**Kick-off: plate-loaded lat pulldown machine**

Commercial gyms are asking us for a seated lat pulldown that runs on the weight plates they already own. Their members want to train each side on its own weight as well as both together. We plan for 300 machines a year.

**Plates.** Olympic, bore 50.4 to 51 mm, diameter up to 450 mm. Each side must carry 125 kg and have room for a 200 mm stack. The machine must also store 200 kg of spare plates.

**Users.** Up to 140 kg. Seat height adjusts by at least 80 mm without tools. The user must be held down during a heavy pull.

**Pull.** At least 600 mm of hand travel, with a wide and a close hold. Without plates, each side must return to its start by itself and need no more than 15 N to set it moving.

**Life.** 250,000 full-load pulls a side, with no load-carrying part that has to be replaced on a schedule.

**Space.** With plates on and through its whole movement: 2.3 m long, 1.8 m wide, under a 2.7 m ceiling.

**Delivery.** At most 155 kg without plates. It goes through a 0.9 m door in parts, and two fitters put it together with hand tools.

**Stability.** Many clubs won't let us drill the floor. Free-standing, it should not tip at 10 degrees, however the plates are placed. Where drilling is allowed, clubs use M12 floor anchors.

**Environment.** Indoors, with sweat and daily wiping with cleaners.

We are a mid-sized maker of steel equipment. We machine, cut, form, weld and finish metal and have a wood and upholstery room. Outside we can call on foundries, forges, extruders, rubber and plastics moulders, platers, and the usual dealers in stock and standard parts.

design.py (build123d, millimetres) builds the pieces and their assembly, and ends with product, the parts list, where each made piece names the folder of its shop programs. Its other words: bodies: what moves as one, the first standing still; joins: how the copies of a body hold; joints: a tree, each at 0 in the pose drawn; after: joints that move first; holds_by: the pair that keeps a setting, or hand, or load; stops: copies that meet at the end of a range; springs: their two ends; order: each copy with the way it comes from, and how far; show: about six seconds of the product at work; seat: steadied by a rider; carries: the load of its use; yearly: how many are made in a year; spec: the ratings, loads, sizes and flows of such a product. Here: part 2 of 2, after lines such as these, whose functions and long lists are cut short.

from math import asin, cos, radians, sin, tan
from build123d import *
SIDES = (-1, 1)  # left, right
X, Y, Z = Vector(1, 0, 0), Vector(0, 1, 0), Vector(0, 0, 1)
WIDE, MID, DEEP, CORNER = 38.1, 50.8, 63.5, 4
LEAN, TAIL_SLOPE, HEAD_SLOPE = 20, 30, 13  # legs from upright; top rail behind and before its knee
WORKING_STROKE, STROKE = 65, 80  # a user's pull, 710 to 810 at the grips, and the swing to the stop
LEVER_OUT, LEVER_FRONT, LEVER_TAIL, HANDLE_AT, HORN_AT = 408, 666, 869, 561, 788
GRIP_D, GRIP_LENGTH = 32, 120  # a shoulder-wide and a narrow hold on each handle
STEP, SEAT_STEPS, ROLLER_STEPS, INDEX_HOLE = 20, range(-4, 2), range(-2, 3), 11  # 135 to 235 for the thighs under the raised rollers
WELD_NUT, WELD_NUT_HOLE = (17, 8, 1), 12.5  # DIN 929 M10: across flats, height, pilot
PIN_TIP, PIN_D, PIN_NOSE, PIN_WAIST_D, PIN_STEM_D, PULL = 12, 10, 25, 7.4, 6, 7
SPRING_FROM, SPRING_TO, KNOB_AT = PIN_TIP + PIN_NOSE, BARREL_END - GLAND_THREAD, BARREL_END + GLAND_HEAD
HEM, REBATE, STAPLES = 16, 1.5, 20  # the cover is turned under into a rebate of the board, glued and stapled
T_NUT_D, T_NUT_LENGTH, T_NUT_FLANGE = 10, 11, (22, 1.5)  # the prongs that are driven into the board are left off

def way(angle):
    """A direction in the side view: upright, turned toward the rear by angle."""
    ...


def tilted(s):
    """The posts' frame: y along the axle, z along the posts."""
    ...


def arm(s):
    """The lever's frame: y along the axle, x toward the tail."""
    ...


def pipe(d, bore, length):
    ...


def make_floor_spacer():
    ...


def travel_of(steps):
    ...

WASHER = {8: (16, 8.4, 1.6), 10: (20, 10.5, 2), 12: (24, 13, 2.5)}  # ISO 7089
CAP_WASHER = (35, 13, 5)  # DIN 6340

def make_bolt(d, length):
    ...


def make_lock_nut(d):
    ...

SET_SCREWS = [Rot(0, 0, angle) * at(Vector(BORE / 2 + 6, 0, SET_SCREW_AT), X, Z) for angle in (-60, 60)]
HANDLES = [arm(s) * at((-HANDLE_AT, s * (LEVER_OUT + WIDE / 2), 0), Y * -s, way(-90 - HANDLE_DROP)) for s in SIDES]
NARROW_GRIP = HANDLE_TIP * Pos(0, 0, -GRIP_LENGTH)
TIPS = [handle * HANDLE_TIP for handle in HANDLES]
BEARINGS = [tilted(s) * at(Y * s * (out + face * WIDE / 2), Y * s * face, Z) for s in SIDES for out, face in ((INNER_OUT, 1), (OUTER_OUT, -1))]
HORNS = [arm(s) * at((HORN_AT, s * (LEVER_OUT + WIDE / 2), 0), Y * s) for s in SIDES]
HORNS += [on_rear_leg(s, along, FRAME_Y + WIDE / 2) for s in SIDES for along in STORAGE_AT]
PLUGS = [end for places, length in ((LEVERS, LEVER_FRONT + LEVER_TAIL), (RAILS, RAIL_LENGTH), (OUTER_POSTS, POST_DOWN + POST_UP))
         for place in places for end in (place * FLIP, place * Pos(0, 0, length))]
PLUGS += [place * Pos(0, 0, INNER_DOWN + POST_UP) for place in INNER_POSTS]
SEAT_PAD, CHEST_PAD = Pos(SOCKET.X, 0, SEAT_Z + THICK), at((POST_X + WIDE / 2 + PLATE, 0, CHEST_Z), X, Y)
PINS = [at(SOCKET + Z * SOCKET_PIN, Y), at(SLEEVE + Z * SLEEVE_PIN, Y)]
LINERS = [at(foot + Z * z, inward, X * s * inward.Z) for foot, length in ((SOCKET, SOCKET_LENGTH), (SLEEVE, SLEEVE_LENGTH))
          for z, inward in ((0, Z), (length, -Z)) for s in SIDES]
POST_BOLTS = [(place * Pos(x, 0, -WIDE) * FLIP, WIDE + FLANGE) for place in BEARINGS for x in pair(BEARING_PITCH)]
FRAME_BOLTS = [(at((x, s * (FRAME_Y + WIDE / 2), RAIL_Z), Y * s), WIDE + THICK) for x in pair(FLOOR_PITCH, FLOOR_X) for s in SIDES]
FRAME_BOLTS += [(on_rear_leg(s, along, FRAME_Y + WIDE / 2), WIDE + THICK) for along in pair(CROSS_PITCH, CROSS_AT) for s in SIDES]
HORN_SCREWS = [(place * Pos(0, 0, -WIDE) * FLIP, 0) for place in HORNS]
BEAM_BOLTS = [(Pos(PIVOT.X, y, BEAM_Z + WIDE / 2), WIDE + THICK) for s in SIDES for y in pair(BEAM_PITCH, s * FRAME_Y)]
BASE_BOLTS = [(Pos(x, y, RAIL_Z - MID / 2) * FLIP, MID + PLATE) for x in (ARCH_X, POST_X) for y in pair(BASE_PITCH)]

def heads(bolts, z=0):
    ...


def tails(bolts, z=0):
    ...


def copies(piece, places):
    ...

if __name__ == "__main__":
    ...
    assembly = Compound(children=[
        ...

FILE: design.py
        *copies(make_floor_spacer(), heads(BASE_BOLTS, -MID)),  # Floor spacer
        *copies(make_bolt(12, 75), heads(POST_BOLTS, CAP_WASHER[2])),  # Bearing bolt
        *copies(make_bolt(12, 75), heads(FRAME_BOLTS, CAP_WASHER[2])),  # Frame bolt
        *copies(make_bolt(12, 75), heads(BEAM_BOLTS, CAP_WASHER[2])),  # Beam bolt

        *copies(make_bolt(12, 25), heads(HORN_SCREWS, CAP_WASHER[2])),  # Horn screw
        *copies(pipe(*CAP_WASHER), heads(HORN_SCREWS + POST_BOLTS + FRAME_BOLTS[2:] + BEAM_BOLTS)),  # Cap washer
        *copies(pipe(*CAP_WASHER), heads(FRAME_BOLTS[:2])),  # Bright cap washer
        *copies(pipe(*WASHER[12]), tails(POST_BOLTS + FRAME_BOLTS + BEAM_BOLTS)),  # M12 washer
        *copies(make_lock_nut(12), tails(POST_BOLTS + FRAME_BOLTS + BEAM_BOLTS, WASHER[12][2])),  # M12 nut
        *copies(make_bolt(10, 75), heads(BASE_BOLTS, WASHER[10][2])),  # Base bolt
        *copies(pipe(*WASHER[10]), heads(BASE_BOLTS) + tails(BASE_BOLTS)),  # M10 washer
        *copies(make_lock_nut(10), tails(BASE_BOLTS, WASHER[10][2])),  # M10 nut
    ])


# Joins and order of assembly
def n(name, *numbers):
    """The names of a piece's copies."""
    return [f"{name}-{k}" for k in numbers]


def out(place, sign=1):
    """The way a place's z axis points."""
    return Plane(place).z_dir * sign


def put(direction, *names, travel=120):
    return {"put": [copy for name in names for copy in ([name] if isinstance(name, str) else name)], "from": direction.normalized(), "travel": travel}


def group(name, first, *steps):
    return {"group": name, "steps": [{"put": [first]}, *steps]}


def joined(how, piece, *others):
    return [[piece, other, how] for other in others]


def bolting(bolts, *stack):
    """Steps for each bolt of a list; stack: (name, first number) of its washer, bolt, second washer and nut."""
    return [put(out(place, sign), f"{name}-{first + k}", travel=travel) for k, (place, grip) in enumerate(bolts)
            for (name, first), sign, travel in zip(stack, (1, 1, -1, -1), (10, grip + 30, 35, 35))]


def side_frame(i, s):
    two, up = (2 * i - 1, 2 * i), way(TAIL_SLOPE)
    welds = [*joined("weld", f"Floor rail-{i}", *n("Foot plate", *two), *n("Foot rib", *two), f"Front leg-{i}", f"Rear leg-{i}", *n("Spacer", 8 + i, 10 + i)),
             *[[f"Foot rib-{k}", f"Foot plate-{k}", "weld"] for k in two],
             *joined("weld", f"Top rail-{i}", f"Front leg-{i}", f"Rear leg-{i}", f"Rest plate-{i}"),
             *joined("weld", f"Rear leg-{i}", *n("Spacer", 12 + i, 14 + i)), [f"Beam plate-{i}", f"Front leg-{i}", "weld"]]
    fittings = [*[[f"Sole-{k}", f"Foot plate-{k}", "glue"] for k in two],
                *joined("press", f"Floor rail-{i}", *n("Tube plug", 2 * i + 3, 2 * i + 4)), [f"Square plug-{i}", f"Top rail-{i}", "press"]]
    return welds + fittings, [group(
        f"side frame {i}", f"Floor rail-{i}", put(-Z, n("Foot plate", *two)), put(Y * s, n("Foot rib", *two)), put(Z, f"Front leg-{i}", f"Rear leg-{i}"), put(way(45), f"Top rail-{i}"),
        put(Z, f"Beam plate-{i}"), put(up, f"Rest plate-{i}"), put(Y, n("Spacer", *range(8 + i, 17, 2))),
        put(up, f"Bumper-{i}"), put(up, n("M8 washer", 2 * i + 1, 2 * i + 2)), put(up, n("Bumper screw", *two)),
        put(-Z, n("Sole", *two)), put(-X, f"Tube plug-{2 * i + 3}"), put(X, f"Tube plug-{2 * i + 4}"), put(way(90 + TAIL_SLOPE), f"Square plug-{i}"))]


def lever(i, s):
    two, outward, forward, tip = (2 * i - 1, 2 * i), Plane(arm(s)).y_dir * s, -Plane(arm(s)).x_dir, out(TIPS[i - 1])
    joins = [*joined("weld", f"Lever-{i}", f"Axle-{i}", f"Brace-{i}", f"Handle boss-{i}", f"Horn socket-{i}"),
             [f"Axle-{i}", f"Brace-{i}", "weld"], [f"Handle-{i}", f"Handle boss-{i}", "weld"],
             *joined("press", f"Lever-{i}", *n("Tube plug", *two)), *joined("press", f"Handle-{i}", *n("Grip", *two))]
    return joins, [
        group(f"lever {i}", f"Axle-{i}", put(outward, f"Lever-{i}", travel=200), put(-outward, f"Brace-{i}", travel=350),
              put(-outward, f"Handle boss-{i}", f"Horn socket-{i}"), put(-outward, f"Handle-{i}"),
              {"put": [f"Grip-{2 * i - 1}"], "along": f"Handle-{i}"}, put(tip, f"Grip-{2 * i}", travel=150), put(tip, f"Grip cap-{i}"), put(tip, f"Grip screw-{i}"),
              put(forward, f"Tube plug-{2 * i - 1}"), put(-forward, f"Tube plug-{2 * i}"),
              *[put(out(BEARINGS[k - 1], -1), f"Bearing housing-{k}", f"Bearing insert-{k}") for k in two]),
        {"put": [f"@lever {i}"], "path": [forward * 70, out(tilted(s)) * 900]}]


def horn(k):
    outward = out(HORNS[k - 1])
    return [[f"Horn tube-{k}", f"Horn stem-{k}", "weld"], [f"Horn cap-{k}", f"Horn tube-{k}", "press"], [f"Buffer ring-{k}", f"Horn tube-{k}", "press"]], [
        group(f"horn {k}", f"Horn stem-{k}", put(outward, f"Horn tube-{k}"), put(outward, f"Horn cap-{k}"), put(-outward, f"Buffer ring-{k}")),
        put(outward, f"@horn {k}"), *bolting(HORN_SCREWS[k - 1:k], ("Cap washer", k), ("Horn screw", k))]


def staples(i):
    return n("Staple", *range(STAPLES * (i - 1) + 1, STAPLES * i + 1))

def pad(i, name, place):
    board, front, nuts = f"{name} board-1", out(place), range(4 * i - 3, 4 * i + 1)
    return [*joined("press", board, *n("T-nut", *nuts)), *joined("glue", board, f"{name} cushion-1", f"{name} cover-1")], [
        group(f"{name} pad", board, put(front, n("T-nut", *nuts)), put(front, f"{name} cushion-1"), put(front, f"{name} cover-1"), put(-front, staples(i), travel=20)),
        put(front, f"@{name} pad"), put(-front, n("Pad screw", *nuts), travel=40)]


def pull_pin(i):
    # The knob is tightened while the plunger's nose can still be held; knob and gland go on with threadlocker, which no join names
    return [[f"Knob insert-{i}", f"Knob-{i}", "press"]], [  # the knurled insert is set hot
        group(f"knob {i}", f"Knob-{i}", put(-Y, f"Knob insert-{i}")),
        group(f"pull pin {i}", f"Plunger-{i}", put(Y, f"Pin spring-{i}"), put(Y, f"Pin gland-{i}"), put(Y, f"@knob {i}")), put(Y, f"@pull pin {i}")]


def made(material, finish, *names):
    return {name: {"folder": name.lower().replace(" ", "_"), "material": material, "finish": finish} for name in names}


POWDER = "#2e2e30 paint"
GUIDES = ["Seat socket-1", "Roller sleeve-1"]
BEARING = {"bought": "UCFL205 two-bolt flange bearing unit", "material": "cast iron", "finish": "black paint"}
PLASTIC = {"material": "PP", "finish": "#222222 plastic"}

# Each unit: its joins and its steps of assembly. Welds are MIG, and each weldment is coated before anything else goes on it
SIDE_FRAMES, ARMS = [side_frame(i, s) for i, s in enumerate(SIDES, 1)], [lever(i, s) for i, s in enumerate(SIDES, 1)]

FLOOR_FRAME = [*joined("weld", "Spine-1", *n("Floor tube", 1, 2)), *[[t, p, "weld"] for t in n("Floor tube", 1, 2) for p in n("Floor plate", 1, 2)],
               *joined("weld", "Floor tube-1", *n("Floor spacer", 1, 2)), *joined("weld", "Floor tube-2", *n("Floor spacer", 3, 4))], [
    group("floor frame", "Spine-1", put(-X, "Floor tube-1"), put(X, "Floor tube-2"), put(-Y, "Floor plate-1"), put(Y, "Floor plate-2"),
          put(Z, n("Floor spacer", 1, 2, 3, 4)))]
SEAT_FRAME = [
    *joined("weld", "Chest post-1", "Base plate-2", "Arch-1", "Lower tie-1", "Seat tie-1", "Sleeve link-1", "Chest plate-1"),
    *joined("weld", "Arch-1", "Base plate-1", "Lower tie-1"), *joined("weld", "Seat socket-1", "Seat tie-1", "Pin barrel-1", "Weld nut-1"),
    *joined("weld", "Roller sleeve-1", "Sleeve link-1", "Pin barrel-2", "Weld nut-2"), ["Square plug-3", "Chest post-1", "press"]], [
    *[group(f"guide {i}", name, put(Y, f"Pin barrel-{i}"), put(-X, f"Weld nut-{i}")) for i, name in enumerate(GUIDES, 1)],
    group("seat frame", "Chest post-1", put(-X, "Lower tie-1", "Sleeve link-1"), put(-X, "@guide 2"), put(-X, "Arch-1", travel=400), put(-Z, n("Base plate", 1, 2)),
          put(X, "Seat tie-1", "Chest plate-1"), put(X, "@guide 1"), put(Z, "Square plug-3")),
    group("base", "@floor frame", put(Z, "@seat frame"), *bolting(BASE_BOLTS, ("M10 washer", 1), ("Base bolt", 1), ("M10 washer", 5), ("M10 nut", 1))),
    {"put": ["@base"]}]
CROSSMEMBER = joined("weld", "Crossmember-1", *n("Crossmember plate", 1, 2)), [
    put(-Y, "@side frame 1"), put(Y, "@side frame 2"),
    *bolting(FRAME_BOLTS[:2], ("Bright cap washer", 1), ("Frame bolt", 1), ("M12 washer", 9), ("M12 nut", 9)),
    group("crossmember", "Crossmember-1", put(-Y, "Crossmember plate-1"), put(Y, "Crossmember plate-2")), put(X, "@crossmember", travel=600),
    *bolting(FRAME_BOLTS[2:], ("Cap washer", 15), ("Frame bolt", 3), ("M12 washer", 11), ("M12 nut", 11))]
TOP_BEAM = [
    *joined("weld", "Top beam-1", *n("Outer post", 1, 2), *n("Inner post", 1, 2), *n("Axle guard", 1, 2), *n("Stop arm", 1, 2), *n("Spacer", *range(17, 21))),
    *[join for k, post in enumerate(("Inner post-1", "Outer post-1", "Inner post-2", "Outer post-2"), 1) for join in joined("weld", post, *n("Spacer", 2 * k - 1, 2 * k))],
    *[[f"Stop pad-{i}", f"Stop arm-{i}", "glue"] for i in (1, 2)],
    *[[plug, post, "press"] for plug, post in zip(n("Tube plug", *range(9, 15)), n("Outer post", 1, 1, 2, 2) + n("Inner post", 1, 2))]], [
    group("top beam", "Top beam-1", put(Z, n("Inner post", 1, 2)), put(-Y, "Outer post-1"), put(Y, "Outer post-2"), put(X, n("Axle guard", 1, 2)),
          put(-X, n("Stop arm", 1, 2)), put(Z, n("Spacer", *range(17, 21))),
          *[put(out(place, -1), f"Spacer-{k}", travel=45) for k, place in enumerate(heads(POST_BOLTS), 1)],
          put(-X, n("Stop pad", 1, 2)), *[put(out(PLUGS[k - 1]), f"Tube plug-{k}") for k in range(9, 15)]),
    put(Z, "@top beam"), *bolting(BEAM_BOLTS, ("Cap washer", 21), ("Beam bolt", 1), ("M12 washer", 17), ("M12 nut", 17))]
PIVOTS = [], [
    *bolting(POST_BOLTS, ("Cap washer", 7), ("Bearing bolt", 1), ("M12 washer", 1), ("M12 nut", 1)),
    *[put(out(place), f"Set screw-{k}", travel=20) for k, place in enumerate([b * screw for b in BEARINGS for screw in SET_SCREWS], 1)]]
SLIDERS = [
    ["Seat plate-1", "Seat slider-1", "weld"], *joined("weld", "Roller bar-1", "Roller slider-1", *n("Roller collar", 1, 2)),
    *joined("press", "Roller slider-1", *n("Slider plug", 1, 2)), ["Slider plug-3", "Seat slider-1", "press"],
    *joined("press", GUIDES[0], *n("Liner", 1, 2, 3, 4)), *joined("press", GUIDES[1], *n("Liner", 5, 6, 7, 8)),
    *joined("press", "Roller bar-1", *n("Thigh roller", 1, 2))], [  # the foam is stretched on; it may turn, and lies captive between collar and disc
    *[{"put": [f"Liner-{k}"], "path": [Plane(place).y_dir * -3, out(place, -60)]} for k, place in enumerate(LINERS, 1)],
    group("seat slider", "Seat slider-1", put(Z, "Seat plate-1"), put(-Z, "Slider plug-3")), put(Z, "@seat slider", travel=230),
    group("roller carrier", "Roller slider-1", put(Y, "Roller bar-1", travel=300), put(-Y, "Roller collar-1", travel=250), put(Y, "Roller collar-2", travel=250),
          put(Z, "Slider plug-1"), put(-Z, "Slider plug-2")),
    put(-Z, "@roller carrier", travel=240), put(-X, n("Stop screw", 1, 2), travel=30),
    *[put(Y * s, f"{name}-{i}", travel=250) for i, s in enumerate(SIDES, 1) for name in ("Thigh roller", "Roller disc", "M8 washer", "Roller screw")]]
UNITS = [*SIDE_FRAMES, FLOOR_FRAME, SEAT_FRAME, CROSSMEMBER, TOP_BEAM, *ARMS, PIVOTS, *map(horn, range(1, len(HORNS) + 1)), SLIDERS,
         pull_pin(1), pull_pin(2), pad(1, "Seat", SEAT_PAD), pad(2, "Chest", CHEST_PAD)]
HANDS = [(1, -1, "left"), (2, 1, "right")]
SETTINGS = [(1, "seat", "Seat slider-1", travel_of(SEAT_STEPS)), (2, "rollers", "Roller slider-1", travel_of(ROLLER_STEPS))]

product = {
    "name": "Plate-loaded front lat pulldown",
    "yearly": 300,
    "pieces": {
        **made("structural steel S355", POWDER, "Floor rail", "Front leg", "Rear leg", "Top rail", "Spacer", "Floor spacer", "Crossmember",
               "Floor tube", "Spine", "Top beam", "Outer post", "Inner post", "Axle guard", "Stop arm", "Beam plate", "Floor plate",
               "Crossmember plate", "Lever", "Axle", "Handle", "Handle boss", "Horn socket", "Arch", "Chest post", "Lower tie", "Seat tie",
               "Sleeve link", "Seat socket", "Roller sleeve"),
        **made("mild steel S235", POWDER, "Foot plate", "Foot rib", "Rest plate", "Base plate", "Chest plate", "Brace", "Pin barrel"),
        **made("structural steel S355", "chrome", "Horn stem", "Horn tube", "Seat slider", "Seat plate", "Roller slider", "Roller bar"),
        **made("mild steel S235", "chrome", "Roller collar"),
        **made("aluminium 6061-T6", POWDER, "Grip cap"),
        **made("steel C45", "zinc steel", "Plunger"),
        **made("free-cutting steel 11SMnPb30", "zinc steel", "Pin gland"),
        **made("spring steel", "blackened steel", "Pin spring"),
        **made("acetal (POM)", "#c0181e plastic", "Knob"),
        **made("acetal (POM)", "black plastic", "Liner"),
        **made("ABS", "#303030 plastic", "Roller disc"),
        **made("rubber NR", "black rubber", "Sole", "Bumper", "Stop pad", "Buffer ring", "Grip"),
        **made("foam", "black rubber", "Seat cushion", "Chest cushion", "Thigh roller"),  # polyurethane, with a moulded skin on the rollers
        **made("leather", "#141414 plastic", "Seat cover", "Chest cover"),  # polyurethane leather
        **made("plywood", "plywood", "Seat board", "Chest board"),
        "Bearing housing": {**BEARING, "grams": 480},
        "Bearing insert": {**BEARING, "material": "bearing steel 100Cr6", "finish": "blackened steel", "grams": 120, "threads": [
            {"male": False, "d": 6, "pitch": 1, "from": screw.position - out(screw) * 1.5, "to": screw.position - out(screw) * 6} for screw in SET_SCREWS]},
        "Tube plug": {"bought": "ribbed tube plug 63.5 x 38.1", **PLASTIC},
        "Square plug": {"bought": "ribbed tube plug 38.1 x 38.1", **PLASTIC},
        "Slider plug": {"bought": "ribbed tube plug 34.9 x 34.9", **PLASTIC},
        "Horn cap": {"bought": "domed tube plug 48.3", **PLASTIC},
        "T-nut": {"bought": "pronged T-nut M8", "material": "steel DC01", "finish": "zinc steel",
                  "threads": [{"male": False, "d": 8, "pitch": 1.25, "from": [0, 0, T_NUT_FLANGE[1]], "to": [0, 0, -T_NUT_LENGTH]}]},
        "Weld nut": {"bought": "hexagon weld nut M10, DIN 929", "material": "cold-heading steel C10C", "finish": POWDER,
                     "threads": [{"male": False, "d": 10, "pitch": 1.5, "from": [0, 0, WELD_NUT[1]], "to": [0, 0, -WELD_NUT[2]]}]},
        "Staple": {"bought": "upholstery staple, type 80, 10 long", "material": "mild steel S235", "finish": "zinc steel"},
        "Cap washer": {"bought": "heavy washer M12, DIN 6340", "material": "steel C45", "finish": "blackened steel"},
        "Bright cap washer": {"bought": "heavy washer M12, DIN 6340, zinc plated", "material": "steel C45", "finish": "zinc steel"},
        "Knob insert": {"bought": "INSERT M5x10"},
        "Set screw": {"bought": "ISO4026 M6x6", "finish": "blackened steel"},
        **{name: {"bought": f"{size} with locking patch", "finish": "zinc steel"} for name, size in {
            "Horn screw": "ISO4017 M12x25", "Pad screw": "ISO7380 M8x25", "Bumper screw": "ISO7380 M8x25", "Roller screw": "ISO7380 M8x20",
            "Stop screw": "ISO7380 M10x20"}.items()},
        "Grip screw": {"bought": "ISO7380 M8x20 with locking patch", "finish": "blackened steel"},
        **{name: {"bought": size, "finish": "zinc steel"} for name, size in {
            "Bearing bolt": "ISO4017 M12x75", "Beam bolt": "ISO4017 M12x75", "Frame bolt": "ISO4017 M12x75", "Base bolt": "ISO4017 M10x75",
            "M12 nut": "ISO7040 M12", "M10 nut": "ISO7040 M10", "M12 washer": "ISO7089 M12", "M10 washer": "ISO7089 M10", "M8 washer": "ISO7089 M8"}.items()},
    },
    "bodies": {
        "frame": ["Floor rail-1"],
        **{f"{hand} lever": [
            *[f"{name}-{i}" for name in ("Lever", "Brace", "Axle", "Handle", "Handle boss", "Grip cap", "Grip screw", "Horn socket", "Horn stem", "Horn tube",
                                         "Horn cap", "Buffer ring", "Horn screw", "Cap washer")],
            *[c for name in ("Grip", "Tube plug", "Bearing insert") for c in n(name, 2 * i - 1, 2 * i)], *n("Set screw", *range(4 * i - 3, 4 * i + 1))] for i, _, hand in HANDS},
        "seat": ["Seat slider-1", "Slider plug-3", "Seat plate-1", "Seat board-1", "Seat cushion-1", "Seat cover-1", *staples(1), *n("T-nut", 1, 2, 3, 4), *n("Pad screw", 1, 2, 3, 4)],
        "rollers": ["Roller slider-1", "Roller bar-1", *[c for name in ("Slider plug", "Roller collar", "Thigh roller", "Roller disc", "M8 washer", "Roller screw") for c in n(name, 1, 2)]],
        **{f"{body} pin": [f"Plunger-{i}", f"Knob-{i}", f"Knob insert-{i}"] for i, body, *_ in SETTINGS},
    },
    "joins": [join for joins, _ in UNITS for join in joins],
    "joints": [
        *[{"name": f"{hand} pull", "type": "hinge", "on": "frame", "moves": f"{hand} lever", "at": (tilted(s) * Pos(Y * s * LEVER_OUT)).position,
           "axis": -Plane(tilted(s)).y_dir, "range": [0, STROKE], "holds_by": "hand"} for _, s, hand in HANDS],
        *[{"name": f"{body} knob", "type": "slide", "on": "frame", "moves": f"{body} pin", "at": PINS[i - 1].position, "axis": Y, "range": [0, PULL]} for i, body, *_ in SETTINGS],
        *[{"name": f"{body} height", "type": "slide", "on": "frame", "moves": body, "at": PINS[i - 1].position, "axis": Z, "range": ends,
           "after": {f"{body} knob": PULL}, "holds_by": [f"Plunger-{i}", tube_name]} for i, body, tube_name, ends in SETTINGS],
    ],
    "stops": [
        *[{"joint": f"{hand} pull", "at": end, "between": [f"Lever-{i}", f"{b}-{i}"]} for i, _, hand in HANDS for end, b in ((0, "Bumper"), (STROKE, "Stop pad"))],
        *[{"joint": f"{body} knob", "at": end, "between": [f"{a}-{i}", f"Pin gland-{i}"]} for i, body, *_ in SETTINGS for end, a in ((0, "Knob"), (PULL, "Plunger"))],
        *[{"joint": f"{body} height", "at": end, "between": [tube_name, f"Stop screw-{i}"]} for i, body, tube_name, ends in SETTINGS for end in ends],
    ],
    "springs": [{"copy": f"Pin spring-{i}", "from": [f"{body} pin", PINS[i - 1].position + Y * SPRING_FROM], "to": ["frame", PINS[i - 1].position + Y * SPRING_TO]}
                for i, body, *_ in SETTINGS],
    "order": [step for _, steps in UNITS for step in steps],
    "show": [
        {"move": {"seat knob": PULL, "rollers knob": PULL}, "seconds": 0.3}, {"move": {"seat height": -2 * STEP, "rollers height": 2 * STEP}, "seconds": 0.6},
        {"move": {"seat knob": 0, "rollers knob": 0}, "seconds": 0.3},
        {"move": {"left pull": WORKING_STROKE, "right pull": WORKING_STROKE}, "seconds": 1.4}, {"move": {"left pull": 0, "right pull": 0}, "seconds": 1.2},
        {"move": {"left pull": WORKING_STROKE}, "seconds": 1}, {"move": {"left pull": 0, "right pull": WORKING_STROKE}, "seconds": 1},
        {"move": {"right pull": 0}, "seconds": 1},
    ],
    "carries": [{"on": ["Seat cover-1"], "newtons": 1560}, {"on": n("Horn tube", 1, 2), "newtons": 2800}, {"on": n("Horn tube", 3, 4, 5, 6), "newtons": 2400},
                {"on": n("Thigh roller", 1, 2), "newtons": 2200, "way": Z}],
    "spec": {
        "size": [1900, 1500, 1980],
        "loads": [{"on": "Handle-1", "newtons": 1600, "way": -Z, "at": (HANDLES[0] * NARROW_GRIP * Pos(0, 0, GRIP_LENGTH / 2)).position},
                  {"joint": "left pull", "newtons": 800}, {"on": "Chest cover-1", "newtons": 500, "way": -X}],
    },
}
